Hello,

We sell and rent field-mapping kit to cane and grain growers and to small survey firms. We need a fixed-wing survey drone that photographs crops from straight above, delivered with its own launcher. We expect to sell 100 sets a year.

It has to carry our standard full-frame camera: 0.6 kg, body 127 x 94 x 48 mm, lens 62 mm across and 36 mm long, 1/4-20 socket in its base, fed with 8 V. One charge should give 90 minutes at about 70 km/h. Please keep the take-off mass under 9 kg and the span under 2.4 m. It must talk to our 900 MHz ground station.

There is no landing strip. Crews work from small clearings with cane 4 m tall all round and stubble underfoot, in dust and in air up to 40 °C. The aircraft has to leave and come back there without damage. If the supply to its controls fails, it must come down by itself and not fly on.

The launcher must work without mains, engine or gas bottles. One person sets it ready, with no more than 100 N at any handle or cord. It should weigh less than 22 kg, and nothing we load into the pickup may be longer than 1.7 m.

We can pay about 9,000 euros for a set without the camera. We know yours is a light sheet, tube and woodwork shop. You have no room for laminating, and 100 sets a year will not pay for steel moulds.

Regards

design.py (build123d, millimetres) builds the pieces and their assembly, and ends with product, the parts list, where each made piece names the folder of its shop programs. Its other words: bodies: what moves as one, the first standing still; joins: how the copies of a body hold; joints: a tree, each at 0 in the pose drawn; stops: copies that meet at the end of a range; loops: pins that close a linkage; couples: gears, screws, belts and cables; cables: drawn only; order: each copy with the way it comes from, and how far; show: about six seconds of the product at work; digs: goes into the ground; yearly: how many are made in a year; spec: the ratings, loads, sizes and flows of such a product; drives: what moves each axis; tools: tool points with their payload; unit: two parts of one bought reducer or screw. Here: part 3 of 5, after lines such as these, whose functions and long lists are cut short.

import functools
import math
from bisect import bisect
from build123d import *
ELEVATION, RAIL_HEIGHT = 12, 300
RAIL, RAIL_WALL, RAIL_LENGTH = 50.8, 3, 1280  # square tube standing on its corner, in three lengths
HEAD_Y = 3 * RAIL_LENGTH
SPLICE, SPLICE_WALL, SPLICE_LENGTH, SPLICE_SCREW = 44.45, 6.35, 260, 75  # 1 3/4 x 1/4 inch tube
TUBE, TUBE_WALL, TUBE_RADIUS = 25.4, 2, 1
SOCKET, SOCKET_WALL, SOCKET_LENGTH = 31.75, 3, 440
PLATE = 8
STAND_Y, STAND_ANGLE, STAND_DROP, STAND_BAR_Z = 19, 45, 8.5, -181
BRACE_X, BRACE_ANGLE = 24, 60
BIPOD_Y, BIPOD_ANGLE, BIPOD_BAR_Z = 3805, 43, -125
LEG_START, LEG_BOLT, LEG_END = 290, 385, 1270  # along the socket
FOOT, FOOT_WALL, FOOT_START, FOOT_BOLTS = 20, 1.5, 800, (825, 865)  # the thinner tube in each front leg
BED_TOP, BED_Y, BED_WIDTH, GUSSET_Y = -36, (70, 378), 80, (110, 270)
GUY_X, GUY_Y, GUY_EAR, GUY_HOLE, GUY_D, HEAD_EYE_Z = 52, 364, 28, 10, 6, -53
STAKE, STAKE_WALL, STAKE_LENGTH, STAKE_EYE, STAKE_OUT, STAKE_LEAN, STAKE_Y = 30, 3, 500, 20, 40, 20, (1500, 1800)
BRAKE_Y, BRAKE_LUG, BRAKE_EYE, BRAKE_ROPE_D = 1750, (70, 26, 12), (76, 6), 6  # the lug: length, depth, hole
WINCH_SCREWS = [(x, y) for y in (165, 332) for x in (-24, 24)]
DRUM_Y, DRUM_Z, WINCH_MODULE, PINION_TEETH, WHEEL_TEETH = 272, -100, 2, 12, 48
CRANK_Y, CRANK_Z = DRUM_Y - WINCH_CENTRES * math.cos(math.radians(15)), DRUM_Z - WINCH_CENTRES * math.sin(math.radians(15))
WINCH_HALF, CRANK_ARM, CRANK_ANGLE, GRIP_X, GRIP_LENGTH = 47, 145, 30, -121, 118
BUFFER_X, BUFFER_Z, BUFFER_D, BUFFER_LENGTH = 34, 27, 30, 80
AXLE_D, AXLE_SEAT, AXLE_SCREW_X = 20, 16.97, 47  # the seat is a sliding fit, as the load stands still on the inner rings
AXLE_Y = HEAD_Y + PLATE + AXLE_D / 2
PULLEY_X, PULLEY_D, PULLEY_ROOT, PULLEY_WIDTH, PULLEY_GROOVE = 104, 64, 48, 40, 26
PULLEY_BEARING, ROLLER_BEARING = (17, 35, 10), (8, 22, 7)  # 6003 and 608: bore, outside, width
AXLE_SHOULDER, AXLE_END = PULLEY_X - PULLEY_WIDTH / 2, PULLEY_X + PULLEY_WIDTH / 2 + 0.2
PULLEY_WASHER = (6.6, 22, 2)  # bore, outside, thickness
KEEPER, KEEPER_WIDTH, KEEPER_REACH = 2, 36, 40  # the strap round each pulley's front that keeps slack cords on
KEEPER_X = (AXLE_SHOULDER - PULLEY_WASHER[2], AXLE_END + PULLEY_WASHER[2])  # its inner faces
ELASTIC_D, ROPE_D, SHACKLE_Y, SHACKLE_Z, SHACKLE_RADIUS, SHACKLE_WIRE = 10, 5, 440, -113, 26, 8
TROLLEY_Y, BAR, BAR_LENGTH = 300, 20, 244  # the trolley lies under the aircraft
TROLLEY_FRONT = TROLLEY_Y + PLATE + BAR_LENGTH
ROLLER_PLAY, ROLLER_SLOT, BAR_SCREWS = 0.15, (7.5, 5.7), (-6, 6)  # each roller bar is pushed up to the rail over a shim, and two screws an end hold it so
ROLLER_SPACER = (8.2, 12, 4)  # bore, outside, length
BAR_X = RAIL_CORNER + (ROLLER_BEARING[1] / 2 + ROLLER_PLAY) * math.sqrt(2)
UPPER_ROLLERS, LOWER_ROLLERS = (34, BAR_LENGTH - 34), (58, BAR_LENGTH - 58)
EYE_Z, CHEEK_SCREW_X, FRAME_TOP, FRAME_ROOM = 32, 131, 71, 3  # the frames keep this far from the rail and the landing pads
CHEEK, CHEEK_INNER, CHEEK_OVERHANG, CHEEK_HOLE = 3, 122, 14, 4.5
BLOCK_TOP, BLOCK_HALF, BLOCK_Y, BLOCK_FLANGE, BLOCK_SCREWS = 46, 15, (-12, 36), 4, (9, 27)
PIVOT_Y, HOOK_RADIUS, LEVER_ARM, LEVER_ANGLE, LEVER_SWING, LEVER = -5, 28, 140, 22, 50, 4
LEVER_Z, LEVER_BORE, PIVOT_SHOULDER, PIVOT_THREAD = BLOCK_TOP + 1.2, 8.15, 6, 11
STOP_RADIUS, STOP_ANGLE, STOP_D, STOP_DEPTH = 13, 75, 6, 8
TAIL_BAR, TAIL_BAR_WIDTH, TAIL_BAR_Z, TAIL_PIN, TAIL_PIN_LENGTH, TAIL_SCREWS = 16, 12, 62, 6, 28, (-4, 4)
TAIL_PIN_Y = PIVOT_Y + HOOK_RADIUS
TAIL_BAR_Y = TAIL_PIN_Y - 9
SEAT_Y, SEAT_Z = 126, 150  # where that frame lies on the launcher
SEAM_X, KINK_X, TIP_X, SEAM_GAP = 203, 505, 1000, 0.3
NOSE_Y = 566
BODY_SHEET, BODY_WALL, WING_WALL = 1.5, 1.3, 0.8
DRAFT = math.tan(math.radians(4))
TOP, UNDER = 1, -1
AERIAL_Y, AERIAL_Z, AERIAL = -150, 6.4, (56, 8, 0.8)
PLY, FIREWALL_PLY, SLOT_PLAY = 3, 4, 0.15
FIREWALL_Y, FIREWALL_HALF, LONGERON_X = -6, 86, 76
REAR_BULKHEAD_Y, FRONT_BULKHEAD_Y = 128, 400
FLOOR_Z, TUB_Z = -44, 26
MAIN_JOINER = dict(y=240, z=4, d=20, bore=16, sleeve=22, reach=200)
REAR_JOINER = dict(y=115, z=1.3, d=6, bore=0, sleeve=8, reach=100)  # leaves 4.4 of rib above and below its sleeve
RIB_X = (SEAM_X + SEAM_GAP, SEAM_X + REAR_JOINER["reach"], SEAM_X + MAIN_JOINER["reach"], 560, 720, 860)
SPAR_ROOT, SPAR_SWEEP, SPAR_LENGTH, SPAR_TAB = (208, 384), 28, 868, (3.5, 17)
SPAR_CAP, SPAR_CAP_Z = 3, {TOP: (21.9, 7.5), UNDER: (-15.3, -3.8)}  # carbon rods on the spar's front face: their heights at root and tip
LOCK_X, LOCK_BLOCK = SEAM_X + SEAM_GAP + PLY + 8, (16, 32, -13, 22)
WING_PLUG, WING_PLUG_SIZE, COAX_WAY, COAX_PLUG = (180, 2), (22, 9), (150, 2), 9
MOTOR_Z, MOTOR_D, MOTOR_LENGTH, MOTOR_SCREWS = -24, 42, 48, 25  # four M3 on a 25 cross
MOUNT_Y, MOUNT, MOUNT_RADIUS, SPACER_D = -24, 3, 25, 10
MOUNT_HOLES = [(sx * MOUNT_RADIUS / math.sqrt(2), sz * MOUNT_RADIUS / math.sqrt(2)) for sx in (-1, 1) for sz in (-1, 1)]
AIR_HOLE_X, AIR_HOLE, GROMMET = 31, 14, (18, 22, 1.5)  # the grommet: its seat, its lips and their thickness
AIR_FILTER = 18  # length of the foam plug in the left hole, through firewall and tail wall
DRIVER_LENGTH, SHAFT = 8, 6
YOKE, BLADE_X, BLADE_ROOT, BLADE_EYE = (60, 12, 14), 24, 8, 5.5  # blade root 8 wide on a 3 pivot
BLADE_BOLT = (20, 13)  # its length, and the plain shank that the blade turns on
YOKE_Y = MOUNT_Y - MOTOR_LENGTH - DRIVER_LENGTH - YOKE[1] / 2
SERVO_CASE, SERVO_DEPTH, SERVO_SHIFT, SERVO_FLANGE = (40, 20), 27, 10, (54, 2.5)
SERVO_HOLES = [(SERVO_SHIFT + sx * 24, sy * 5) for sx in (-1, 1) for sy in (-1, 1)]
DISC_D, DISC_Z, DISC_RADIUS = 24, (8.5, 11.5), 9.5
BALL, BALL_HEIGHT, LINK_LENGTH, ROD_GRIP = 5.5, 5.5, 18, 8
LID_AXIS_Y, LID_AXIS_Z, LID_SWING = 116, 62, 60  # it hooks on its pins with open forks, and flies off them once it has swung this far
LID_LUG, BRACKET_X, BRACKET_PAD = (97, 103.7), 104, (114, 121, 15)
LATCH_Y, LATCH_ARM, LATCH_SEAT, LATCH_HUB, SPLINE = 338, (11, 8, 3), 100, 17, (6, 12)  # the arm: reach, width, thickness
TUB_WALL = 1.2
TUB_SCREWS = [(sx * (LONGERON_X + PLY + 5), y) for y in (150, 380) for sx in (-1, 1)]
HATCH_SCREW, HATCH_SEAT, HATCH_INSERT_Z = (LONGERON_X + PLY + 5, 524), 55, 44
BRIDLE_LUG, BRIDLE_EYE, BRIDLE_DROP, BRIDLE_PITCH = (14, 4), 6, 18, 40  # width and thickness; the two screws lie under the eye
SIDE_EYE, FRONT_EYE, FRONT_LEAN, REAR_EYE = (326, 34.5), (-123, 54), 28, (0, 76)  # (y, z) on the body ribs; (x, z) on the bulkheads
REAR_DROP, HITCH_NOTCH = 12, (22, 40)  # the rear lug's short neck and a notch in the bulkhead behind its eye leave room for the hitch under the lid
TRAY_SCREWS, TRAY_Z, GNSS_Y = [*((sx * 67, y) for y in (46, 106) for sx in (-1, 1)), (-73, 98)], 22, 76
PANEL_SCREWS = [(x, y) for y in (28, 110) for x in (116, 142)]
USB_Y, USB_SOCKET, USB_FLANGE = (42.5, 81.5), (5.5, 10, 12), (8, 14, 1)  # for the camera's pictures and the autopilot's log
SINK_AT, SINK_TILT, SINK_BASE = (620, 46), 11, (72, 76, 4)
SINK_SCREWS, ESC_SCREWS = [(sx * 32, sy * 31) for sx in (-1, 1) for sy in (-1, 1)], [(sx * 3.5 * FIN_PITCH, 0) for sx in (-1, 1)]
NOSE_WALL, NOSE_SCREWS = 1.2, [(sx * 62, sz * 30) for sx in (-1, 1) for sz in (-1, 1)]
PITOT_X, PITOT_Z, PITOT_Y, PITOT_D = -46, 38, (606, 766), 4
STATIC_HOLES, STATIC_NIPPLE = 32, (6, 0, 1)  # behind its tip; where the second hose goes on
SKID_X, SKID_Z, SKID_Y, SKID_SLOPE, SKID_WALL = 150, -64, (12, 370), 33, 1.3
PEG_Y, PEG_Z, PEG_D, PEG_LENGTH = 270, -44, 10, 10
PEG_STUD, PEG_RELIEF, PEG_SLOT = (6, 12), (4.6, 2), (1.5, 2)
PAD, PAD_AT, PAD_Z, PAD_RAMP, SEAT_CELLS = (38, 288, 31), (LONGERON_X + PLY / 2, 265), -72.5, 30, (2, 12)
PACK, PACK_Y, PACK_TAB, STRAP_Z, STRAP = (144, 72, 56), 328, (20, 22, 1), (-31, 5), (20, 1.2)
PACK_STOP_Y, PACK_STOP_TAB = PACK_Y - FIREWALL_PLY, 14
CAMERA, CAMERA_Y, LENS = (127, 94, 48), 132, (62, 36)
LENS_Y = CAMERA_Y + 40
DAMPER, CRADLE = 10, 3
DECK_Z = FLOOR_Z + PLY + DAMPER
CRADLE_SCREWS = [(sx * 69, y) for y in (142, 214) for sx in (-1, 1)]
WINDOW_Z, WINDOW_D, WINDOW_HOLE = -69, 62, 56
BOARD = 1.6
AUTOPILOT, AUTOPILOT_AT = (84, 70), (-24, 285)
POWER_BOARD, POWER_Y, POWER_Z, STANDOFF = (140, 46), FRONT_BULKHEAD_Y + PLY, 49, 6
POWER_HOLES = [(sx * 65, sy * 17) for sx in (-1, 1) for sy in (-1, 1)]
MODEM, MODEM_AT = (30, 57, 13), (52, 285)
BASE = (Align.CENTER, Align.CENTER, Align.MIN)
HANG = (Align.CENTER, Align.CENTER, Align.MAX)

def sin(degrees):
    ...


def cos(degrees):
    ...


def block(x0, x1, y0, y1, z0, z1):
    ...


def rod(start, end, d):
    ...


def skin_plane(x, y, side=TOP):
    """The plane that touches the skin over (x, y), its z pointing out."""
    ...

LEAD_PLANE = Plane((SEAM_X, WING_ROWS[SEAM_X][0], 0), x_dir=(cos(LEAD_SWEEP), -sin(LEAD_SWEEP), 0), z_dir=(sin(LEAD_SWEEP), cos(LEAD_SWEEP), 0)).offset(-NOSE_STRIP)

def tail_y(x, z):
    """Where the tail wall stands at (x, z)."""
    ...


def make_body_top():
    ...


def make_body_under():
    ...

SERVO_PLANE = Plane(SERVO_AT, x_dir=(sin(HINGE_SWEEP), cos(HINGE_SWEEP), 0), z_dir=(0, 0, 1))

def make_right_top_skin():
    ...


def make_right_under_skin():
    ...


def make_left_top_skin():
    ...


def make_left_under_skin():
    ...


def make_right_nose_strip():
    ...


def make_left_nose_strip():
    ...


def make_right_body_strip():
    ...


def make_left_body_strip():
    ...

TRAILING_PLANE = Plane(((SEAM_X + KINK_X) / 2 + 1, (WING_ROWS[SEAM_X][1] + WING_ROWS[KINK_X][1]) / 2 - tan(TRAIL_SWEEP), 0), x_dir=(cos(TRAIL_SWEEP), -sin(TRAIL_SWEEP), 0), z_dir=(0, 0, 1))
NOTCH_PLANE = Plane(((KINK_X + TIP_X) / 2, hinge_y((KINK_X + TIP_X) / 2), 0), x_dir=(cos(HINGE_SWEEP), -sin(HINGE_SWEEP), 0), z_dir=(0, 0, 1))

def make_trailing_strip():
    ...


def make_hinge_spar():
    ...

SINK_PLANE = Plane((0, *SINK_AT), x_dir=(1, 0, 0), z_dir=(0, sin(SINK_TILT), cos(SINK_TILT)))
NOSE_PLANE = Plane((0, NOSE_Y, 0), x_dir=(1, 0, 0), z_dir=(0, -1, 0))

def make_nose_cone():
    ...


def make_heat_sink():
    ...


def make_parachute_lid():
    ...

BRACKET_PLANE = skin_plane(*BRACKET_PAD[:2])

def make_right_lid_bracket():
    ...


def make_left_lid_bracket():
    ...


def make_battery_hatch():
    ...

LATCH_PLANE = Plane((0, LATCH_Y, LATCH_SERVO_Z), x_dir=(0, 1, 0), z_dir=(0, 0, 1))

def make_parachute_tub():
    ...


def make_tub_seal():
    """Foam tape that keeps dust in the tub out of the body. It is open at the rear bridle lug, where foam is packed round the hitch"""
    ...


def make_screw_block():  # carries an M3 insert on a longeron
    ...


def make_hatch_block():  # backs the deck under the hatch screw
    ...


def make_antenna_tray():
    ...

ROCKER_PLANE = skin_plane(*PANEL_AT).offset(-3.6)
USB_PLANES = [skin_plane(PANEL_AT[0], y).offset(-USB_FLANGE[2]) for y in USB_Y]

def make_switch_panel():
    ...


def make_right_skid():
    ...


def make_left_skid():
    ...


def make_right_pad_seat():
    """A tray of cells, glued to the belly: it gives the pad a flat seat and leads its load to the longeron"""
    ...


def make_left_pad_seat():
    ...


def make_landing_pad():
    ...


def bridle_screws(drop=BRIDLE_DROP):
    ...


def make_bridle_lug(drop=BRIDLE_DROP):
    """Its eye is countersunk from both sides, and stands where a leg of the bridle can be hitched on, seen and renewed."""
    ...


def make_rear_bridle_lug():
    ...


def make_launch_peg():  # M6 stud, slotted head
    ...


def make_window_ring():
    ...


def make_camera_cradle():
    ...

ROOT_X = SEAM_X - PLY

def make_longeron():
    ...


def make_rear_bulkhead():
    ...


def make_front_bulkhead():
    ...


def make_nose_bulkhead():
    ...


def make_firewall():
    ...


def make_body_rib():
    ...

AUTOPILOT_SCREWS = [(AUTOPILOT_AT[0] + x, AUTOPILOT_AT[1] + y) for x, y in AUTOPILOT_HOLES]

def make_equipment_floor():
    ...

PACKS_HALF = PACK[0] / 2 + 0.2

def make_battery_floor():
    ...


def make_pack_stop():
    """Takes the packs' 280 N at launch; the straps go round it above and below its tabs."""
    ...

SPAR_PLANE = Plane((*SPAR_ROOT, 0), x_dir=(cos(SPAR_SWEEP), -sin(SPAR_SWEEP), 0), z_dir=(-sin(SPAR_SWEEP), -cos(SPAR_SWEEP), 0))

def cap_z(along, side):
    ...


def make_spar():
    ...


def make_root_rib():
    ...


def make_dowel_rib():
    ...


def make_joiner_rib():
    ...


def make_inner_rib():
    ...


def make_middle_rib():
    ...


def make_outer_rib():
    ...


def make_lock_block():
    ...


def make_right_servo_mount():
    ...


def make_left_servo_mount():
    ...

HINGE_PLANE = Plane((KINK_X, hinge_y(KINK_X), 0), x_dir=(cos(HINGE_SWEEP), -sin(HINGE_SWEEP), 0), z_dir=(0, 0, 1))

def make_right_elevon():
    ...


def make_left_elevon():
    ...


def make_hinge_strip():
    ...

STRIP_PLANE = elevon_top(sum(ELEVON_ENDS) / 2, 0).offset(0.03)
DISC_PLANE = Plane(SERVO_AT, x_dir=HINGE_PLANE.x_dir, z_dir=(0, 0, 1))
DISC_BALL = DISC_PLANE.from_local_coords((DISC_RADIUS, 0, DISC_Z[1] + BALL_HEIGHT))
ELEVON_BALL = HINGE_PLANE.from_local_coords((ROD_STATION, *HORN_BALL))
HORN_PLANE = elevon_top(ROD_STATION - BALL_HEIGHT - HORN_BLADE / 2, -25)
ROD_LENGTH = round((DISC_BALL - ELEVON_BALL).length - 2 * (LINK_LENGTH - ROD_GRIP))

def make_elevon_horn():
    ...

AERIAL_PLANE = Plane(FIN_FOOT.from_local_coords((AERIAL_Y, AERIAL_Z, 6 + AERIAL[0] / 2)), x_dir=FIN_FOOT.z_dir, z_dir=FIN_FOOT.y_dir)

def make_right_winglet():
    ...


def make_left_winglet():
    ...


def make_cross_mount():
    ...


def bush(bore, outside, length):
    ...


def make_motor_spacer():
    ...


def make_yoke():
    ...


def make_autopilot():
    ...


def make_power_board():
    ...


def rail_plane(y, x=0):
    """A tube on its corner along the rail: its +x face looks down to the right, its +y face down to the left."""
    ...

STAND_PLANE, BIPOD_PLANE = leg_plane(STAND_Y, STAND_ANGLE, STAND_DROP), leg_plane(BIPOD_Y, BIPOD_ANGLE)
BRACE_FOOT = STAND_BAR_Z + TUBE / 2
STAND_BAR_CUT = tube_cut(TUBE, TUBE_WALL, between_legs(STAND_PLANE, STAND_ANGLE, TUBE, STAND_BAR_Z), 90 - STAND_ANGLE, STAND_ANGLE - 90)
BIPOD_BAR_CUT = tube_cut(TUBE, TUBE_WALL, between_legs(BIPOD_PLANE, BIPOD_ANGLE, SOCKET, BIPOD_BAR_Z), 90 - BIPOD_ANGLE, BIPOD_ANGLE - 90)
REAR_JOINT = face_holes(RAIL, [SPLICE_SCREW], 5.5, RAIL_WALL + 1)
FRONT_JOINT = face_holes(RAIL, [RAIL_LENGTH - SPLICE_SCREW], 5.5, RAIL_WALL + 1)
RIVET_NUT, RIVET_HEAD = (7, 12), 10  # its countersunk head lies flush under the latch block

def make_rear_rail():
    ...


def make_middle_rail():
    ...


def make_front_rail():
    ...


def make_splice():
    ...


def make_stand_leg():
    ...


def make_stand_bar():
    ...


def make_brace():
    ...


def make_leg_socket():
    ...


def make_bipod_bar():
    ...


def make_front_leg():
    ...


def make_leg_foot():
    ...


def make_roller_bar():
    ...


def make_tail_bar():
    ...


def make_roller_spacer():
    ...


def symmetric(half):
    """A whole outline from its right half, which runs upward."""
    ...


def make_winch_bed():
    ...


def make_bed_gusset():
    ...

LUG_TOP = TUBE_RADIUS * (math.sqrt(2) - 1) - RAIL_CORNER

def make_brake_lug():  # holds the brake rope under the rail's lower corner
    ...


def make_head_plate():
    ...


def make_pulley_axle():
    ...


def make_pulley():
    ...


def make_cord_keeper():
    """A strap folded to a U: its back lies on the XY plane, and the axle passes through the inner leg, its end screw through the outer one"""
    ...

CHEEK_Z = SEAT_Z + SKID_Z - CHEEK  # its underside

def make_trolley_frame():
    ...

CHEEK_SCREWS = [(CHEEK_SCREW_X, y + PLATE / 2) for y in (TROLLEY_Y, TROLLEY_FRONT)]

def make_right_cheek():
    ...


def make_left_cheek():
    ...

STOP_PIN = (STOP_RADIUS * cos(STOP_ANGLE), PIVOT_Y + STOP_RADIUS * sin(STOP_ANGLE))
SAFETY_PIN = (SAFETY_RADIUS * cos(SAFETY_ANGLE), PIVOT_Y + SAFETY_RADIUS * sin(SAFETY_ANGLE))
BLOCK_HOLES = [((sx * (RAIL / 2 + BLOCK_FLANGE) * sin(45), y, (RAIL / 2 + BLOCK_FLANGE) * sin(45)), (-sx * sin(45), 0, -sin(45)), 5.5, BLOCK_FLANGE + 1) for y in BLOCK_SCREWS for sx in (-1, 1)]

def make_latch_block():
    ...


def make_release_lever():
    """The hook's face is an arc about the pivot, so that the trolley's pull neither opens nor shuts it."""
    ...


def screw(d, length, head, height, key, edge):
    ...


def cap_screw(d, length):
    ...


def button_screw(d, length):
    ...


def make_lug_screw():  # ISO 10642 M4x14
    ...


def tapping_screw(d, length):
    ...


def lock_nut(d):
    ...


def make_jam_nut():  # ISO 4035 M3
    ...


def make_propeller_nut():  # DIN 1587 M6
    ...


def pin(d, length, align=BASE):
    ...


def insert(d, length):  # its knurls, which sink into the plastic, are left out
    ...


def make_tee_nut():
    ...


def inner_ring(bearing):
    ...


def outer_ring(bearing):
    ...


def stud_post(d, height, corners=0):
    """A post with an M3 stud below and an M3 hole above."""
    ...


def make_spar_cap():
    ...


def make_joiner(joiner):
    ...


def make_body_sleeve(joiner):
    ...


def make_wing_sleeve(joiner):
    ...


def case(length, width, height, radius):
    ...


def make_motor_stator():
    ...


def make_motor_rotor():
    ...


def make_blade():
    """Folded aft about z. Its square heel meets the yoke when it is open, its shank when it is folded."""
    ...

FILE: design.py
def make_servo():
    with BuildPart() as servo:
        with BuildSketch(Plane.XY.offset(-SERVO_DEPTH)):
            with Locations((SERVO_SHIFT, 0)):
                RectangleRounded(*SERVO_CASE, 1.5)
        extrude(amount=SERVO_DEPTH + 6)
        with BuildSketch():
            with Locations((SERVO_SHIFT, 0)):
                RectangleRounded(SERVO_FLANGE[0], SERVO_CASE[1] - 1, 1.5)
            with Locations(*SERVO_HOLES):
                Circle(3.2 / 2, mode=Mode.SUBTRACT)
        extrude(amount=SERVO_FLANGE[1])
        Cylinder(6, 7.5, align=BASE)
        Cylinder(6.05 / 2, 8, align=BASE, mode=Mode.SUBTRACT)
    return servo.part


def make_servo_disc():
    with BuildPart() as disc:
        Cylinder(6 / 2, DISC_Z[0], align=BASE)
        with Locations((0, 0, DISC_Z[1])):
            Cylinder(DISC_D / 2, DISC_Z[1] - DISC_Z[0], align=HANG)
            Hole(2.5, 1.5)
            with Locations((DISC_RADIUS, 0)):
                Hole(3 / 2)
    return disc.part


def make_latch_spline():  # 25 teeth, drawn plain
    with BuildPart() as spline:
        Cylinder(SPLINE[0] / 2, SPLINE[1], align=BASE)
        with Locations((0, 0, SPLINE[1])):
            Hole(3 / 2, 7)
    return spline.part


def make_latch_arm():
    with BuildPart() as arm:
        with Locations((0, 0, LATCH_HUB)):
            Cylinder(LATCH_ARM[1] / 2 - 0.1, LATCH_HUB - 8, align=HANG)
        with BuildSketch(Plane.XY.offset(LATCH_HUB)):
            with Locations((0, -LATCH_ARM[0] / 2)):
                SlotCenterToCenter(*LATCH_ARM[:2], rotation=90)
        extrude(amount=LATCH_ARM[2])
        Cylinder(SPLINE[0] / 2, SPLINE[1], align=BASE, mode=Mode.SUBTRACT)
        with Locations((0, 0, LATCH_HUB + LATCH_ARM[2])):
            CounterBoreHole(3.2 / 2, 6 / 2, 2)
    return arm.part


def make_ball_stud():
    with BuildPart() as stud:
        with BuildSketch():
            RegularPolygon(2.5, 6, major_radius=False)
        extrude(amount=1.5)
        Cylinder(1.3, BALL_HEIGHT, align=BASE)
        Cylinder(3 / 2, 3, align=HANG)
        with Locations((0, 0, BALL_HEIGHT)):
            Sphere(BALL / 2)
    return stud.part


def make_ball_socket():
    with BuildPart() as socket:
        Cylinder(4.5, 3.6)
        add(rod((3, 0, 0), (LINK_LENGTH, 0, 0), 5))
        add(rod((LINK_LENGTH - ROD_GRIP - 2, 0, 0), (LINK_LENGTH, 0, 0), 3), mode=Mode.SUBTRACT)
        Sphere(BALL / 2 + 0.04, mode=Mode.SUBTRACT)
    return socket.part


def make_camera():
    width, length, depth = CAMERA
    with BuildPart() as camera:
        with BuildSketch() as face:
            Polygon(*symmetric([(width / 2, 0), (width / 2, 72), (28, 72), (16, length)]), align=None)
            fillet(face.vertices(), 6)
        extrude(amount=depth)
        with Locations((0, LENS_Y - CAMERA_Y, 0)):
            Cylinder(LENS[0] / 2, LENS[1], align=HANG)
        with Locations((0, LENS_Y - CAMERA_Y, -LENS[1])):
            Hole(20, 3)
        add(rod((0, 0, depth / 2), (0, 7, depth / 2), 6.35), mode=Mode.SUBTRACT)  # 1/4-20 UNC tripod socket
    return camera.part


def make_motor_controller():
    with BuildPart() as esc:
        with BuildSketch():
            RectangleRounded(34, 66, 3)
        extrude(amount=-16)
        with BuildSketch():
            SlotCenterToCenter(2 * ESC_SCREWS[1][0], 7)
            with Locations(*ESC_SCREWS):
                Circle(3.2 / 2, mode=Mode.SUBTRACT)
        extrude(amount=-2)
    return esc.part


def make_gnss_antenna():
    with BuildPart() as antenna:
        Cylinder(27, 17, align=BASE)
        fillet(antenna.edges().sort_by(Axis.Z)[-1], 7)
    return antenna.part


def make_window():
    with BuildPart() as glass:
        Cylinder(WINDOW_D / 2, 2, align=BASE)
    return glass.part


def make_pitot():
    """Its bore takes the total pressure; the four side holes lead the static pressure down its jacket to the nipple."""
    length = PITOT_Y[1] - PITOT_Y[0]
    with BuildPart() as pitot:
        Cylinder(PITOT_D / 2, length, align=BASE)
        chamfer(pitot.edges().sort_by(Axis.Z)[-1], 4, 0.8)
        add(rod((0, 0, 10), STATIC_NIPPLE, 2.4))
        Hole(0.8)
        for a in range(0, 360, 90):
            with Locations(Plane((0, 0, length - STATIC_HOLES), z_dir=(cos(a), sin(a), 0)).offset(PITOT_D / 2)):
                Hole(0.4, 0.6)
    return pitot.part


def make_usb_socket():
    with BuildPart() as socket:
        Box(*USB_SOCKET, align=HANG)
        Box(*USB_FLANGE, align=BASE)
        with BuildSketch(Plane.XY.offset(USB_FLANGE[2])):
            SlotOverall(8.4, 2.6, rotation=90)
        extrude(amount=-6.5, mode=Mode.SUBTRACT)
    return socket.part


def make_battery():
    width, reach, thickness = PACK_TAB
    with BuildPart() as pack:
        add(case(*PACK, 4))
        with Locations((0, PACK[1] / 2, PACK[2])):
            Box(width, 2 * reach, thickness, align=BASE)
    return pack.part


def make_rocker():
    with BuildPart() as rocker:
        Box(19, 12.7, 11, align=HANG)
        Box(7.8, 4.8, 17.1, align=HANG)
        Box(21, 15, 2, align=BASE)
        with BuildSketch(Plane.XZ):
            Polygon((-8.3, 2), (8.3, 2), (8.3, 5.1), (-8.3, 2.2), align=None)
        extrude(amount=5, both=True)
    return rocker.part


def make_parachute():
    with BuildPart() as pack:
        Box(164, 170, 44, align=BASE)
        fillet(pack.edges(), 18)
    return pack.part


def make_battery_strap():
    """It is 585 round; the 115 by which its ends overlap are left out"""
    width, thickness = STRAP
    length = 2 * PACK[1] + FIREWALL_PLY
    with BuildPart() as strap:
        with BuildSketch():
            with Locations((0, length / 2)):
                RectangleRounded(2 * (PACKS_HALF + thickness), length + 2 * thickness, thickness)
                Rectangle(2 * PACKS_HALF, length, mode=Mode.SUBTRACT)
        extrude(amount=width / 2, both=True)
    return strap.part


def gear_outline(teeth, phase):
    pitch = WINCH_MODULE * teeth / 2
    flank = ((-1.25, 0.9), (0, 0.7), (0.9, 0.25))  # height over the pitch circle and half the tooth's width, in modules
    tooth = [(pitch + h * WINCH_MODULE, sx * w * WINCH_MODULE) for sx, side in ((-1, flank), (1, flank[::-1])) for h, w in side]
    return [(r * cos(a) - w * sin(a), r * sin(a) + w * cos(a)) for a in (phase + 360 * k / teeth for k in range(teeth)) for r, w in tooth]


WINCH_TOP = BED_TOP - PLATE


def make_winch_frame():
    with BuildPart() as frame:
        add(block(-WINCH_HALF, WINCH_HALF, WINCH_SCREWS[0][1] - 13, WINCH_SCREWS[-1][1] + 13, WINCH_TOP - 3, WINCH_TOP))
        for sx in (-1, 1):
            with BuildSketch(Plane.YZ.offset(sx * WINCH_HALF)) as side:
                Polygon((DRUM_Y - 100, WINCH_TOP), (CRANK_Y - 16, CRANK_Z - 22), (DRUM_Y + 26, CRANK_Z - 22), (DRUM_Y + 52, WINCH_TOP), align=None)
                fillet(side.vertices().group_by(Axis.Y)[0], 14)
                with Locations((DRUM_Y, DRUM_Z), (CRANK_Y, CRANK_Z)):
                    Circle(12.1 / 2, mode=Mode.SUBTRACT)
            extrude(amount=-3 * sx)
        with Locations(*[(x, y, WINCH_TOP) for x, y in WINCH_SCREWS]):
            Hole(9 / 2, 4)
    return frame.part


def make_winch_drum():
    """Along z, which lies across the rail; the rope is wound on its barrel."""
    with BuildPart() as drum:
        Cylinder(12 / 2, 2 * WINCH_HALF + 6)
        Cylinder(10, 2 * WINCH_HALF - 6.4)
        Cylinder(20, 72)
        with Locations((0, 0, -37)):
            Cylinder(42, 3)
        with BuildSketch(Plane.XY.offset(36)):
            Polygon(*gear_outline(WHEEL_TEETH, 195 + 180 / WHEEL_TEETH), align=None)
        extrude(amount=5)
    return drum.part


GRIP_AT = (CRANK_ARM * sin(CRANK_ANGLE), -CRANK_ARM * cos(CRANK_ANGLE))


def make_winch_crank():
    arm = Plane((0, 0, 0), x_dir=(*GRIP_AT, 0), z_dir=(-cos(CRANK_ANGLE), -sin(CRANK_ANGLE), 0))
    root = -WINCH_HALF - 8
    with BuildPart() as crank:
        Cylinder(12 / 2, 2 * WINCH_HALF + 36)
        Cylinder(7.5, 2 * WINCH_HALF - 6.4)
        with BuildSketch(Plane.XY.offset(35)):
            Polygon(*gear_outline(PINION_TEETH, 15), align=None)
        extrude(amount=7)
        for z in (root - 13, WINCH_HALF + 6):  # nuts
            with BuildSketch(Plane.XY.offset(z)):
                RegularPolygon(8.5, 6, major_radius=False)
            extrude(amount=8)
        with BuildSketch(arm):
            bends = [(-13, root), (18, root), (CRANK_ARM - 18, GRIP_X + 6), (CRANK_ARM + 13, GRIP_X + 6)]
            Polygon(*bends, *((r - 1.5 * (0 < k < 3), z - 5) for k, (r, z) in enumerate(bends[::-1])), align=None)
        extrude(amount=12, both=True)
        with Locations((*GRIP_AT, GRIP_X + 12)):
            Cylinder(6, 12 + GRIP_LENGTH - 8, align=HANG)
    return crank.part


def make_crank_grip():
    with BuildPart() as grip:
        with BuildSketch(Plane.XZ):
            with BuildLine():
                waves = Spline(*[(15 - 0.9 * (k % 2), -GRIP_LENGTH * k / 10) for k in range(11)])
                Polyline(waves @ 1, (0, -GRIP_LENGTH), (0, 8 - GRIP_LENGTH), (6, 8 - GRIP_LENGTH), (6, 0), waves @ 0)
            make_face()
        revolve(axis=Axis.Z)
    return grip.part


def make_buffer():
    with BuildPart() as buffer:
        Cylinder(BUFFER_D / 2, BUFFER_LENGTH, align=BASE)
        fillet(buffer.edges().sort_by(Axis.Z)[-1], 4)
        Cylinder(8 / 2, 20, align=HANG)
    return buffer.part


def make_eye_bolt():
    with BuildPart() as eye:
        Cylinder(10, 6, align=BASE)
        Cylinder(8 / 2, 20, align=HANG)
        with Locations(Plane.YZ * Pos(0, 18)):
            Torus(14, 3.9)
    return eye.part


def make_grommet():
    seat, lip, thickness = GROMMET
    with BuildPart() as grommet:
        Cylinder(lip / 2, BODY_SHEET + 2 * thickness)
        fillet(grommet.edges().filter_by(GeomType.CIRCLE), thickness * 0.8)
        with BuildSketch():
            Circle(lip / 2)
            Circle(seat / 2 - 0.1, mode=Mode.SUBTRACT)
        extrude(amount=BODY_SHEET / 2, both=True, mode=Mode.SUBTRACT)
        Hole(AIR_HOLE / 2)
    return grommet.part


def make_air_filter():  # drawn as squeezed into its holes
    with BuildPart() as plug:
        Cylinder(AIR_HOLE / 2, AIR_FILTER, align=BASE)
    return plug.part


def make_shackle():
    with BuildPart() as link:
        Torus(SHACKLE_RADIUS, SHACKLE_WIRE / 2)
    return link.part

def make_ground_stake():
    """Its origin is the eye, and its back points along x. It is 500 long; what is driven into the ground is left out"""
    with BuildPart() as stake:
        with BuildSketch(Plane.XY.offset(STAKE_EYE)):
            Rectangle(STAKE, STAKE, rotation=135, align=Align.MIN)
            with Locations((-STAKE_WALL * math.sqrt(2), 0)):
                Rectangle(STAKE, STAKE, rotation=135, align=Align.MIN, mode=Mode.SUBTRACT)
        extrude(amount=-STAKE_LENGTH)
        split(bisect_by=Plane((0, 0, -STAKE_OUT / cos(STAKE_LEAN)), z_dir=(-sin(STAKE_LEAN), 0, cos(STAKE_LEAN))))
        add(rod((-STAKE / 3, -STAKE, 0), (-STAKE / 3, STAKE, 0), GUY_HOLE), mode=Mode.SUBTRACT)
    return stake.part


def make_rivet_nut():  # the bulge that setting raises is left out
    with BuildPart() as nut:
        Cylinder(RIVET_NUT[0] / 2, RIVET_NUT[1], align=HANG)
        Cone(RIVET_NUT[0] / 2, RIVET_HEAD / 2, (RIVET_HEAD - RIVET_NUT[0]) / 2, align=HANG)
        CounterBoreHole(5 / 2, 5.6 / 2, 5)
    return nut.part


def make_shoulder_screw():  # ISO 7379, shoulder 8, M6
    with BuildPart() as part:
        add(screw(8, PIVOT_SHOULDER, 13, 5.5, 4, 0.5))
        Cylinder(6 / 2, PIVOT_SHOULDER + PIVOT_THREAD, align=HANG)
    return part.part


def make_safety_pin():
    with BuildPart() as part:
        Cylinder(4 / 2, 13, align=HANG)
        chamfer(part.edges().sort_by(Axis.Z)[0], 0.5)
        Cylinder(3.5, 12, align=BASE)
        with Locations(Plane.YZ * Pos(0, 8)):
            Hole(1.2)
    return part.part


# ================================================================ places
LAUNCHER = Location((0, 0, RAIL_HEIGHT), (ELEVATION, 0, 0))
AIRCRAFT = LAUNCHER * Pos(0, SEAT_Y, SEAT_Z)
UP, DOWN, FORE, AFT, RIGHT, LEFT = (0, 0, 1), (0, 0, -1), (0, 1, 0), (0, -1, 0), (1, 0, 0), (-1, 0, 0)


def facing(origin, z_dir=UP, x_dir=None):
    return Plane(origin, x_dir=x_dir, z_dir=z_dir)


def flip(v):
    return Vector(-Vector(v).X, Vector(v).Y, Vector(v).Z)


def both(plane):
    """A plane on the right and its twin on the left."""
    return [plane, Plane(flip(plane.origin), x_dir=flip(plane.x_dir), z_dir=flip(plane.z_dir))]


def on_launcher(part, *planes):
    return [LAUNCHER * plane.location * part for plane in planes]


def on_aircraft(part, *planes):
    return [AIRCRAFT * plane.location * part for plane in planes]


def across(y, thickness):
    """For a plate drawn as (x, z) that lies from y to y + thickness."""
    return facing((0, y + thickness, 0), AFT, RIGHT)


def lengthwise(x):
    """For a right and a left plywood piece drawn as (y, z) that lie from x outward."""
    return Plane.YZ.offset(x), Plane.YZ.offset(-x - PLY)


def hole_planes(plane, holes):
    """Where a screw's head lies at each of these holes."""
    return [facing(plane.from_local_coords(mouth), plane.from_local_coords(Vector(mouth) - Vector(way)) - plane.from_local_coords(mouth)) for mouth, way, _, _ in holes]


RAIL_PLANES = [rail_plane(k * RAIL_LENGTH) for k in range(3)]
RAIL_SCREWS = hole_planes(RAIL_PLANES[0], FRONT_JOINT) + hole_planes(RAIL_PLANES[1], REAR_JOINT + FRONT_JOINT) + hole_planes(RAIL_PLANES[2], REAR_JOINT)
BRACE_PLANE = facing((BRACE_X, STAND_Y + 2, BRACE_FOOT), (0, cos(BRACE_ANGLE), sin(BRACE_ANGLE)), (0, -sin(BRACE_ANGLE), cos(BRACE_ANGLE)))
BLOCK_BOLTS = hole_planes(Plane.XY, BLOCK_HOLES)
LEG_BOLTS = [p.origin + p.z_dir * LEG_BOLT for p in both(BIPOD_PLANE)]
FOOT_BOLT_PLACES = [p.origin + p.z_dir * z for p in both(BIPOD_PLANE) for z in FOOT_BOLTS]
STAKES = [facing((0, y, STAKE_OUT), (0, away * sin(STAKE_LEAN), cos(STAKE_LEAN)), (0, away * cos(STAKE_LEAN), -sin(STAKE_LEAN))) for y, away in zip(STAKE_Y, (1, -1))]  # on the ground
PULLEYS = both(facing((PULLEY_X, AXLE_Y, 0), RIGHT, FORE))
PULLEY_BEARINGS = [p.offset(z) for p in PULLEYS for z in (-PULLEY_WIDTH / 2, PULLEY_WIDTH / 2 - PULLEY_BEARING[2])]
ROLLER_FACES = [
    twin for sz, stations in ((1, UPPER_ROLLERS), (-1, LOWER_ROLLERS)) for y in stations
    for twin in both(facing((BAR_X, TROLLEY_Y + PLATE + y, 0), (-1, 0, sz), FORE).offset(BAR / 2))
]
ROLLERS = [p.offset(ROLLER_SPACER[2]) for p in ROLLER_FACES]
CRANK_PLANE = facing((0, CRANK_Y, CRANK_Z), RIGHT, FORE)
EYES = both(facing((PULLEY_X, TROLLEY_FRONT + PLATE, EYE_Z), FORE, UP))  # they lie flat, under the landing pads' way
FRAME_SCREWS = [p for y, out in ((TROLLEY_Y, AFT), (TROLLEY_FRONT + PLATE, FORE)) for up in BAR_SCREWS for p in both(facing((BAR_X, y, up), out))]

MOTOR_PLANE = facing((0, MOUNT_Y, MOTOR_Z), AFT, RIGHT)
MOUNT_POINTS = [(x, MOTOR_Z + z) for x, z in MOUNT_HOLES]
BLADES = [facing((BLADE_X, YOKE_Y, MOTOR_Z), UP, RIGHT), facing((-BLADE_X, YOKE_Y, MOTOR_Z), DOWN, LEFT)]
POWER_PLANE = facing((0, POWER_Y + STANDOFF, POWER_Z), FORE, LEFT)
POWER_POINTS = [(x, POWER_Z + z) for x, z in POWER_HOLES]
DAMPERS = AUTOPILOT_SCREWS + CRADLE_SCREWS
BLOCKS = [facing((x, y, TUB_Z)) for x, y in TUB_SCREWS]
SERVOS = [*both(SERVO_PLANE), LATCH_PLANE]
TAIL_SWEEP = (tail_y(AIR_HOLE_X + 5, MOTOR_Z) - tail_y(AIR_HOLE_X - 5, MOTOR_Z)) / 10
GROMMET_PLANE = Plane((AIR_HOLE_X, tail_y(AIR_HOLE_X, MOTOR_Z) + BODY_WALL / 2, MOTOR_Z), z_dir=(TAIL_SWEEP, -1, -DRAFT))
STUDS = both(facing(DISC_BALL - Vector(0, 0, BALL_HEIGHT))) + both(facing(ELEVON_BALL - HINGE_PLANE.x_dir * BALL_HEIGHT, HINGE_PLANE.x_dir))
ROD_WAY = (ELEVON_BALL - DISC_BALL).normalized()
SOCKETS = both(facing(DISC_BALL, ROD_WAY.cross(HINGE_PLANE.x_dir), ROD_WAY)) + both(facing(ELEVON_BALL, HINGE_PLANE.x_dir, -ROD_WAY))
JAM_NUTS = both(facing(DISC_BALL + ROD_WAY * LINK_LENGTH, ROD_WAY, HINGE_PLANE.x_dir)) + both(facing(ELEVON_BALL - ROD_WAY * LINK_LENGTH, -ROD_WAY, HINGE_PLANE.x_dir))
ROD_PLANE = facing((DISC_BALL + ELEVON_BALL) / 2 - ROD_WAY * ROD_LENGTH / 2, -ROD_WAY)
PLUG_DEPTH = 12
PITOT_PLANE = facing((PITOT_X, PITOT_Y[0], PITOT_Z), FORE, RIGHT)
SENSOR_AT = (-LONGERON_X - PLY, 528, 0)
TUB_FLOOR = TUB_Z + TUB_WALL
PARACHUTE_Y = 228


def spread(plane, points, z=0):
    """Planes like this one at these points on it."""
    return [facing(plane.from_local_coords((x, y, z)), plane.z_dir, plane.x_dir) for x, y in points]


def upright(origin, z_dir, up=UP):
    """A plane whose y points up."""
    return facing(origin, z_dir, Vector(up).cross(Vector(z_dir)))


def either_way(plane):
    """For a prism along x on the right, and the same piece turned end for end on the left."""
    return [plane, facing(flip(plane.origin), plane.z_dir, -flip(plane.x_dir))]


BRIDLE_LUGS = [
    upright((ROOT_X, *SIDE_EYE), LEFT), upright((-ROOT_X, *SIDE_EYE), RIGHT),
    upright((FRONT_EYE[0], FRONT_BULKHEAD_Y + PLY, FRONT_EYE[1]), FORE, (-sin(FRONT_LEAN), 0, cos(FRONT_LEAN))), upright((REAR_EYE[0], REAR_BULKHEAD_Y + PLY, REAR_EYE[1]), FORE),
]
LUG_SCREWS = [p for lug, drop in zip(BRIDLE_LUGS, 3 * [BRIDLE_DROP] + [REAR_DROP]) for p in spread(lug, bridle_screws(drop), BRIDLE_LUG[1])]
LUG_NUTS = [facing(p.origin, -p.z_dir).offset(BRIDLE_LUG[1] + PLY) for p in LUG_SCREWS]


def caps(side):
    root, tip = (SPAR_PLANE.from_local_coords((along, cap_z(along, side), -SPAR_CAP / 2)) for along in (0, SPAR_LENGTH))
    return both(facing(root, SPAR_PLANE.z_dir, tip - root))


def sleeves(joiner):
    return both(facing((RIB_X[0], joiner["y"], joiner["z"]), UP, RIGHT))


if __name__ == "__main__":
    rib_planes = [lengthwise(x) for x in RIB_X]
    assembly = Compound(children=[
        *on_launcher(make_rear_rail(), RAIL_PLANES[0]),  # Rear rail
        *on_launcher(make_middle_rail(), RAIL_PLANES[1]),  # Middle rail
        *on_launcher(make_front_rail(), RAIL_PLANES[2]),  # Front rail
        *on_launcher(make_splice(), *[p.offset(-SPLICE_LENGTH / 2) for p in RAIL_PLANES[1:]]),  # Splice
        *on_launcher(button_screw(5, 10), *RAIL_SCREWS),  # Rail screw
        *on_launcher(make_brake_lug(), facing((-PLATE / 2, BRAKE_Y, LUG_TOP), RIGHT, FORE)),  # Brake lug
        *on_launcher(make_stand_leg(), *both(STAND_PLANE)),  # Stand leg
        *on_launcher(make_stand_bar(), facing((-STAND_BAR_CUT["length"] / 2, STAND_Y, STAND_BAR_Z), RIGHT, UP)),  # Stand bar
        *on_launcher(make_brace(), *both(BRACE_PLANE)),  # Brace
        *on_launcher(make_winch_bed(), facing((0, 0, WINCH_TOP))),  # Winch bed
        *on_launcher(make_bed_gusset(), *[p for y in GUSSET_Y for p in (across(y, PLATE), facing((0, y, 0), FORE, LEFT))]),  # Bed gusset
        *on_launcher(make_leg_socket(), *both(BIPOD_PLANE)),  # Leg socket
        *on_launcher(make_bipod_bar(), facing((-BIPOD_BAR_CUT["length"] / 2, BIPOD_Y, BIPOD_BAR_Z), RIGHT, UP)),  # Bipod bar
        *on_launcher(make_front_leg(), *both(BIPOD_PLANE.offset(LEG_START))),  # Front leg
        *on_launcher(cap_screw(6, 40), *[facing(p, AFT).offset(SOCKET / 2) for p in LEG_BOLTS]),  # Leg bolt
        *on_launcher(lock_nut(6), *[facing(p, FORE).offset(SOCKET / 2) for p in LEG_BOLTS]),  # Leg nut
        *on_launcher(make_leg_foot(), *both(BIPOD_PLANE.offset(FOOT_START))),  # Leg foot
        *on_launcher(cap_screw(5, 35), *[facing(p, AFT).offset(TUBE / 2) for p in FOOT_BOLT_PLACES]),  # Foot bolt
        *on_launcher(lock_nut(5), *[facing(p, FORE).offset(TUBE / 2) for p in FOOT_BOLT_PLACES]),  # Foot nut
        *[plane.location * make_ground_stake() for plane in STAKES],  # Ground stake
        *on_launcher(make_head_plate(), across(HEAD_Y, PLATE)),  # Head plate
        *on_launcher(make_buffer(), *both(facing((BUFFER_X, HEAD_Y, BUFFER_Z), AFT))),  # Buffer
        *on_launcher(lock_nut(8), *both(facing((BUFFER_X, HEAD_Y + PLATE, BUFFER_Z), FORE))),  # Buffer nut
        *on_launcher(make_pulley_axle(), facing((0, AXLE_Y, 0), RIGHT, FORE)),  # Pulley axle
        *on_launcher(cap_screw(6, 25), *both(facing((AXLE_SCREW_X, HEAD_Y, 0), AFT))),  # Axle screw
        *on_launcher(make_pulley(), *PULLEYS),  # Pulley
        *on_launcher(inner_ring(PULLEY_BEARING), *PULLEY_BEARINGS),  # Pulley inner ring
        *on_launcher(outer_ring(PULLEY_BEARING), *PULLEY_BEARINGS),  # Pulley outer ring
        *on_launcher(bush(*PULLEY_WASHER), *both(facing((AXLE_END, AXLE_Y, 0), RIGHT))),  # Pulley washer
        *on_launcher(make_cord_keeper(), *both(facing((0, AXLE_Y + KEEPER_REACH + KEEPER, 0), AFT, RIGHT))),  # Cord keeper
        *on_launcher(cap_screw(6, 16), *both(facing((KEEPER_X[1] + KEEPER, AXLE_Y, 0), RIGHT))),  # Pulley screw
        *on_launcher(make_winch_frame(), Plane.XY),  # Winch frame
        *on_launcher(make_winch_drum(), facing((0, DRUM_Y, DRUM_Z), RIGHT, FORE)),  # Winch drum
        *on_launcher(make_winch_crank(), CRANK_PLANE),  # Winch crank
        *on_launcher(make_crank_grip(), *spread(CRANK_PLANE, [GRIP_AT], GRIP_X)),  # Crank grip
        *on_launcher(cap_screw(8, 12), *[facing((x, y, WINCH_TOP - 3), DOWN) for x, y in WINCH_SCREWS]),  # Winch screw
        *on_launcher(make_shackle(), facing((0, SHACKLE_Y, SHACKLE_Z))),  # Rope ring
        *on_launcher(make_latch_block(), Plane.XY),  # Latch block
        *on_launcher(button_screw(5, 16), *BLOCK_BOLTS),  # Block screw
        *on_launcher(make_rivet_nut(), *[p.offset(-BLOCK_FLANGE) for p in BLOCK_BOLTS]),  # Block nut
        *on_launcher(pin(STOP_D, 14), facing((*STOP_PIN, BLOCK_TOP - STOP_DEPTH))),  # Stop pin
        *on_launcher(bush(8.1, 14, LEVER_Z - BLOCK_TOP), facing((0, PIVOT_Y, BLOCK_TOP))),  # Thrust washer
        *on_launcher(make_release_lever(), facing((0, PIVOT_Y, LEVER_Z), UP, RIGHT)),  # Release lever
        *on_launcher(bush(8.4, 16, 0.5), facing((0, PIVOT_Y, LEVER_Z + LEVER))),  # Wave washer
        *on_launcher(make_shoulder_screw(), facing((0, PIVOT_Y, BLOCK_TOP + PIVOT_SHOULDER))),  # Lever pivot
        *on_launcher(make_safety_pin(), facing((*SAFETY_PIN, LEVER_Z + LEVER))),  # Safety pin
        *on_launcher(make_roller_bar(), rail_plane(TROLLEY_Y + PLATE, BAR_X), facing((-BAR_X, TROLLEY_FRONT, 0), AFT, (-1, 0, -1))),  # Roller bar
        *on_launcher(make_roller_spacer(), *ROLLER_FACES),  # Roller spacer
        *on_launcher(inner_ring(ROLLER_BEARING), *ROLLERS),  # Roller inner ring
        *on_launcher(outer_ring(ROLLER_BEARING), *ROLLERS),  # Roller
        *on_launcher(cap_screw(8, 25), *[p.offset(ROLLER_BEARING[2]) for p in ROLLERS]),  # Roller screw
        *on_launcher(make_trolley_frame(), across(TROLLEY_Y, PLATE), across(TROLLEY_FRONT, PLATE)),  # Trolley frame
        *on_launcher(cap_screw(5, 20), *FRAME_SCREWS),  # Frame screw
        *on_launcher(make_right_cheek(), Plane.XY),  # Right cheek
        *on_launcher(make_left_cheek(), Plane.XY),  # Left cheek
        *on_launcher(button_screw(4, 10), *[p for x, y in CHEEK_SCREWS for p in both(facing((x, y, CHEEK_Z + CHEEK)))]),  # Cheek screw
        *on_launcher(make_eye_bolt(), *EYES),  # Eye bolt
        *on_launcher(lock_nut(8), *[facing(p.offset(-PLATE).origin, AFT) for p in EYES]),  # Eye nut
        *on_launcher(make_tail_bar(), facing((0, TAIL_BAR_Y, TAIL_BAR_Z), FORE, UP)),  # Tail bar
        *on_launcher(pin(TAIL_PIN, TAIL_PIN_LENGTH), facing((0, TAIL_PIN_Y, TAIL_BAR_Z + TAIL_BAR / 2 - TAIL_PIN_LENGTH))),  # Tail pin
        *on_launcher(cap_screw(4, 20), *[facing((0, TROLLEY_Y + PLATE, TAIL_BAR_Z + up), FORE) for up in TAIL_SCREWS]),  # Tail screw
        *on_aircraft(make_body_top(), Plane.XY),  # Body top
        *on_aircraft(make_body_under(), Plane.XY),  # Body under
        *on_aircraft(make_right_body_strip(), Plane.XY),  # Right body strip
        *on_aircraft(make_left_body_strip(), Plane.XY),  # Left body strip
        *on_aircraft(make_grommet(), GROMMET_PLANE),  # Grommet
        *on_aircraft(make_air_filter(), facing((-AIR_HOLE_X, FIREWALL_Y + FIREWALL_PLY, MOTOR_Z), AFT)),  # Air filter
        *on_aircraft(make_longeron(), *lengthwise(LONGERON_X)),  # Longeron
        *on_aircraft(make_firewall(), across(FIREWALL_Y, FIREWALL_PLY)),  # Firewall
        *on_aircraft(make_rear_bulkhead(), across(REAR_BULKHEAD_Y, PLY)),  # Rear bulkhead
        *on_aircraft(make_front_bulkhead(), across(FRONT_BULKHEAD_Y, PLY)),  # Front bulkhead
        *on_aircraft(make_nose_bulkhead(), across(NOSE_Y - PLY, PLY)),  # Nose bulkhead
        *on_aircraft(make_body_rib(), *lengthwise(ROOT_X)),  # Body rib
        *on_aircraft(make_bridle_lug(), *BRIDLE_LUGS[:3]),  # Bridle lug
        *on_aircraft(make_rear_bridle_lug(), BRIDLE_LUGS[3]),  # Rear bridle lug
        *on_aircraft(make_lug_screw(), *LUG_SCREWS),  # Lug screw
        *on_aircraft(lock_nut(4), *LUG_NUTS),  # Lug nut
        *on_aircraft(make_equipment_floor(), Plane.XY.offset(FLOOR_Z)),  # Equipment floor
        *on_aircraft(make_battery_floor(), Plane.XY.offset(FLOOR_Z)),  # Battery floor
        *on_aircraft(make_pack_stop(), across(PACK_STOP_Y, FIREWALL_PLY)),  # Pack stop
        *on_aircraft(make_body_sleeve(MAIN_JOINER), facing((-SEAM_X, MAIN_JOINER["y"], MAIN_JOINER["z"]), UP, RIGHT)),  # Main body sleeve
        *on_aircraft(make_body_sleeve(REAR_JOINER), facing((-SEAM_X, REAR_JOINER["y"], REAR_JOINER["z"]), UP, RIGHT)),  # Rear body sleeve
        *on_aircraft(make_joiner(MAIN_JOINER), facing((-SEAM_X - MAIN_JOINER["reach"], MAIN_JOINER["y"], MAIN_JOINER["z"]), UP, RIGHT)),  # Main joiner
        *on_aircraft(make_joiner(REAR_JOINER), facing((-SEAM_X - REAR_JOINER["reach"], REAR_JOINER["y"], REAR_JOINER["z"]), UP, RIGHT)),  # Rear joiner
        *on_aircraft(case(*WING_PLUG_SIZE, PLUG_DEPTH, 1), *both(facing((SEAM_X + SEAM_GAP / 2, *WING_PLUG), LEFT, FORE))),  # Wing socket
        *on_aircraft(pin(COAX_PLUG, PLUG_DEPTH), *both(facing((SEAM_X + SEAM_GAP / 2, *COAX_WAY), LEFT))),  # Aerial socket
        *on_aircraft(make_screw_block(), *[facing(p.origin, UP, RIGHT) for p in BLOCKS]),  # Screw block
        *on_aircraft(make_hatch_block(), Plane.XY),  # Hatch block
        *on_aircraft(insert(3, 5), *BLOCKS, facing((*HATCH_SCREW, HATCH_INSERT_Z))),  # Block insert
        *on_aircraft(make_tee_nut(), *[facing((x, FIREWALL_Y + FIREWALL_PLY, z), FORE) for x, z in MOUNT_POINTS]),  # Tee nut
        *on_aircraft(make_motor_spacer(), *[facing((x, FIREWALL_Y, z), AFT) for x, z in MOUNT_POINTS]),  # Motor spacer
        *on_aircraft(make_cross_mount(), MOTOR_PLANE.offset(-MOUNT)),  # Cross mount
        *on_aircraft(cap_screw(3, 25), *spread(MOTOR_PLANE, MOUNT_HOLES)),  # Mount screw
        *on_aircraft(make_motor_stator(), MOTOR_PLANE),  # Motor stator
        *on_aircraft(make_motor_rotor(), MOTOR_PLANE),  # Motor rotor
        *on_aircraft(button_screw(3, 8), *[facing((MOTOR_SCREWS / 2 * cos(a), MOUNT_Y + MOUNT, MOTOR_Z + MOTOR_SCREWS / 2 * sin(a)), FORE) for a in range(0, 360, 90)]),  # Motor screw
        *on_aircraft(make_yoke(), facing((0, YOKE_Y, MOTOR_Z), UP, RIGHT)),  # Yoke
        *on_aircraft(pin(3, 4, HANG), facing((0, YOKE_Y, MOTOR_Z + SHAFT / 2 - 0.5 + 4))),  # Yoke set screw
        *on_aircraft(make_propeller_nut(), facing((0, YOKE_Y - YOKE[1] / 2, MOTOR_Z), AFT)),  # Propeller nut
        *on_aircraft(make_blade(), *BLADES),  # Blade
        *on_aircraft(cap_screw(3, BLADE_BOLT[0]), *[p.offset(YOKE[2] / 2) for p in BLADES]),  # Blade screw
        *on_aircraft(lock_nut(3), *[facing(p.origin, -p.z_dir).offset(YOKE[2] / 2) for p in BLADES]),  # Blade nut
        *on_aircraft(make_nose_cone(), Plane.XY),  # Nose cone
        *on_aircraft(insert(3, 5), *spread(NOSE_PLANE, NOSE_SCREWS), *spread(SINK_PLANE, SINK_SCREWS)),  # Nose insert
        *on_aircraft(cap_screw(3, 8), *spread(NOSE_PLANE, NOSE_SCREWS, PLY)),  # Nose screw
        *on_aircraft(make_heat_sink(), SINK_PLANE),  # Heat sink
        *on_aircraft(button_screw(3, 8), *spread(SINK_PLANE, SINK_SCREWS, SINK_BASE[2])),  # Sink screw
        *on_aircraft(make_motor_controller(), SINK_PLANE),  # Motor controller
        *on_aircraft(button_screw(3, 6), *[facing(p.origin, -p.z_dir) for p in spread(SINK_PLANE, ESC_SCREWS, -2)]),  # Controller screw
        *on_aircraft(make_pitot(), PITOT_PLANE),  # Pitot
        *on_aircraft(case(24, 17, 10, 1), facing(SENSOR_AT, LEFT, FORE)),  # Airspeed sensor
        *on_aircraft(stud_post(DAMPER, DAMPER), *spread(Plane.XY, DAMPERS, FLOOR_Z + PLY)),  # Damper
        *on_aircraft(lock_nut(3), *[facing((x, y, FLOOR_Z), DOWN) for x, y in DAMPERS]),  # Damper nut
        *on_aircraft(make_autopilot(), facing((*AUTOPILOT_AT, DECK_Z), UP, RIGHT)),  # Autopilot
        *on_aircraft(button_screw(3, 6), *spread(Plane.XY, AUTOPILOT_SCREWS, DECK_Z + BOARD)),  # Autopilot screw
        *on_aircraft(case(*MODEM, 2), facing((*MODEM_AT, FLOOR_Z + PLY), UP, RIGHT)),  # Modem
        *on_aircraft(make_camera_cradle(), Plane.XY.offset(DECK_Z)),  # Camera cradle
        *on_aircraft(button_screw(3, 8), *spread(Plane.XY, CRADLE_SCREWS, DECK_Z + CRADLE)),  # Cradle screw
        *on_aircraft(make_camera(), facing((0, CAMERA_Y, DECK_Z + CRADLE), UP, RIGHT)),  # Camera
        *on_aircraft(screw(6.35, 9.5, 12, 3, 4, 1), facing((0, CAMERA_Y - 4, DECK_Z + CRADLE + CAMERA[2] / 2), AFT)),  # Camera screw
        *on_aircraft(make_window_ring(), Plane.XY),  # Window ring
        *on_aircraft(make_window(), facing((0, LENS_Y, WINDOW_Z))),  # Window
        *on_aircraft(stud_post(5.5, STANDOFF, 6), *[facing((x, POWER_Y, z), FORE) for x, z in POWER_POINTS]),  # Standoff
        *on_aircraft(lock_nut(3), *[facing((x, FRONT_BULKHEAD_Y, z), AFT) for x, z in POWER_POINTS]),  # Standoff nut
        *on_aircraft(make_power_board(), POWER_PLANE),  # Power board
        *on_aircraft(button_screw(3, 6), *spread(POWER_PLANE, POWER_HOLES, BOARD)),  # Power board screw
        *on_aircraft(make_battery(), *[facing((0, PACK_Y + (k + 0.5) * PACK[1], FLOOR_Z + PLY), UP, RIGHT) for k in range(2)]),  # Battery
        *on_aircraft(make_battery_strap(), *[facing((0, PACK_STOP_Y, z), UP, RIGHT) for z in STRAP_Z]),  # Battery strap
        *on_aircraft(make_battery_hatch(), Plane.XY),  # Battery hatch
        *on_aircraft(cap_screw(3, 16), facing((*HATCH_SCREW, HATCH_SEAT))),  # Hatch screw
        *on_aircraft(make_antenna_tray(), Plane.XY),  # Antenna tray
        *on_aircraft(make_gnss_antenna(), facing((0, GNSS_Y, TRAY_Z + 2))),  # Satellite receiver
        *on_aircraft(make_switch_panel(), Plane.XY),  # Switch panel
        *on_aircraft(make_rocker(), ROCKER_PLANE),  # Arming switch
        *on_aircraft(make_usb_socket(), *USB_PLANES),  # Data socket
        *on_aircraft(tapping_screw(2.2, 6.5), *[skin_plane(x, y).offset(0.02) for x, y in TRAY_SCREWS + PANEL_SCREWS]),  # Deck screw
        *on_aircraft(make_parachute_tub(), Plane.XY),  # Parachute tub
        *on_aircraft(make_tub_seal(), Plane.XY),  # Tub seal
        *on_aircraft(button_screw(3, 6), *spread(Plane.XY, TUB_SCREWS, TUB_FLOOR)),  # Tub screw
        *on_aircraft(make_parachute(), facing((0, PARACHUTE_Y, TUB_FLOOR), UP, RIGHT)),  # Parachute
        *on_aircraft(make_parachute_lid(), Plane.XY),  # Parachute lid
        *on_aircraft(make_right_lid_bracket(), Plane.XY),  # Right lid bracket
        *on_aircraft(make_left_lid_bracket(), Plane.XY),  # Left lid bracket
        *on_aircraft(button_screw(3, 10), *both(BRACKET_PLANE.offset(2))),  # Bracket screw
        *on_aircraft(lock_nut(3), *both(facing(BRACKET_PLANE.offset(-BODY_WALL - 0.03).origin, -BRACKET_PLANE.z_dir))),  # Bracket nut
        *on_aircraft(pin(2, 12), *both(facing((BRACKET_X + 6, LID_AXIS_Y, LID_AXIS_Z), LEFT))),  # Lid pin
        *on_aircraft(make_servo(), *SERVOS[2:]),  # Latch servo
        *on_aircraft(make_latch_spline(), LATCH_PLANE),  # Latch spline
        *on_aircraft(make_latch_arm(), LATCH_PLANE),  # Latch arm
        *on_aircraft(button_screw(3, 12), LATCH_PLANE.offset(LATCH_HUB + LATCH_ARM[2] - 2)),  # Latch screw
        *on_aircraft(make_right_skid(), Plane.XY),  # Right skid
        *on_aircraft(make_left_skid(), Plane.XY),  # Left skid

        *on_aircraft(insert(*PEG_STUD), *both(facing((SKID_X, PEG_Y, PEG_Z), RIGHT))),  # Peg insert
        *on_aircraft(make_launch_peg(), *both(facing((SKID_X, PEG_Y, PEG_Z), RIGHT, FORE))),  # Launch peg
        *on_aircraft(make_right_pad_seat(), Plane.XY),  # Right pad seat
        *on_aircraft(make_left_pad_seat(), Plane.XY),  # Left pad seat
        *on_aircraft(make_landing_pad(), *either_way(facing((*PAD_AT, PAD_Z - PAD[2] / 2), UP, RIGHT))),  # Landing pad
        *on_aircraft(make_right_top_skin(), Plane.XY),  # Right top skin
        *on_aircraft(make_right_under_skin(), Plane.XY),  # Right under skin
        *on_aircraft(make_left_top_skin(), Plane.XY),  # Left top skin
        *on_aircraft(make_left_under_skin(), Plane.XY),  # Left under skin
        *on_aircraft(make_right_nose_strip(), LEAD_PLANE),  # Right nose strip
        *on_aircraft(make_left_nose_strip(), facing(flip(LEAD_PLANE.origin), flip(LEAD_PLANE.z_dir), -flip(LEAD_PLANE.x_dir))),  # Left nose strip
        *on_aircraft(make_trailing_strip(), *either_way(TRAILING_PLANE)),  # Trailing strip
        *on_aircraft(make_hinge_spar(), *either_way(NOTCH_PLANE)),  # Hinge spar
        *on_aircraft(make_spar(), SPAR_PLANE, facing(flip(SPAR_PLANE.offset(PLY).origin), -flip(SPAR_PLANE.z_dir), flip(SPAR_PLANE.x_dir))),  # Spar
        *on_aircraft(make_spar_cap(), *caps(UNDER), *caps(TOP)),  # Spar cap
        *on_aircraft(make_root_rib(), *rib_planes[0]),  # Root rib
        *on_aircraft(make_dowel_rib(), *rib_planes[1]),  # Dowel rib
        *on_aircraft(make_joiner_rib(), *rib_planes[2]),  # Joiner rib
        *on_aircraft(make_inner_rib(), *rib_planes[3]),  # Inner rib
        *on_aircraft(make_middle_rib(), *rib_planes[4]),  # Middle rib
        *on_aircraft(make_outer_rib(), *rib_planes[5]),  # Outer rib
        *on_aircraft(make_wing_sleeve(MAIN_JOINER), *sleeves(MAIN_JOINER)),  # Main wing sleeve
        *on_aircraft(make_wing_sleeve(REAR_JOINER), *sleeves(REAR_JOINER)),  # Rear wing sleeve
        *on_aircraft(make_lock_block(), *both(facing((LOCK_X, MAIN_JOINER["y"], 0), UP, RIGHT))),  # Lock block
        *on_aircraft(insert(4, 6), *both(facing((LOCK_X, MAIN_JOINER["y"], LOCK_BLOCK[3])))),  # Lock insert
        *on_aircraft(button_screw(4, 35), *both(facing((LOCK_X, MAIN_JOINER["y"], LOCK_BLOCK[2]), DOWN))),  # Lock screw
        *on_aircraft(case(*WING_PLUG_SIZE, PLUG_DEPTH, 1), *both(facing((SEAM_X + SEAM_GAP / 2, *WING_PLUG), RIGHT, FORE))),  # Wing plug
        *on_aircraft(pin(COAX_PLUG, PLUG_DEPTH), *both(facing((SEAM_X + SEAM_GAP / 2, *COAX_WAY), RIGHT))),  # Aerial plug
        *on_aircraft(make_right_winglet(), Plane.XY),  # Right winglet
        *on_aircraft(make_left_winglet(), Plane.XY),  # Left winglet
        *on_aircraft(case(*AERIAL, 1), *both(AERIAL_PLANE)),  # Aerial
        *on_aircraft(make_right_servo_mount(), Plane.XY),  # Right servo mount
        *on_aircraft(make_left_servo_mount(), Plane.XY),  # Left servo mount
        *on_aircraft(make_servo(), *SERVOS[:2]),  # Servo
        *on_aircraft(tapping_screw(2.9, 9.5), *[p for servo in SERVOS for p in spread(servo, SERVO_HOLES, SERVO_FLANGE[1])]),  # Servo screw
        *on_aircraft(make_servo_disc(), *both(DISC_PLANE)),  # Servo disc
        *on_aircraft(make_right_elevon(), HINGE_PLANE),  # Right elevon
        *on_aircraft(make_left_elevon(), facing(flip(HINGE_PLANE.origin), UP, -flip(HINGE_PLANE.x_dir))),  # Left elevon
        *on_aircraft(make_hinge_strip(), both(STRIP_PLANE)[0]),  # Right hinge strip
        *on_aircraft(make_hinge_strip(), both(STRIP_PLANE)[1]),  # Left hinge strip
        *on_aircraft(make_elevon_horn(), *both(HORN_PLANE)),  # Elevon horn
        *on_aircraft(insert(3, 4), *STUDS[2:]),  # Horn insert
        *on_aircraft(make_ball_stud(), *STUDS),  # Ball stud
        *on_aircraft(make_ball_socket(), *SOCKETS),  # Ball socket
        *on_aircraft(pin(3, ROD_LENGTH, HANG), *both(ROD_PLANE)),  # Push rod
        *on_aircraft(make_jam_nut(), *JAM_NUTS),  # Jam nut
    ])
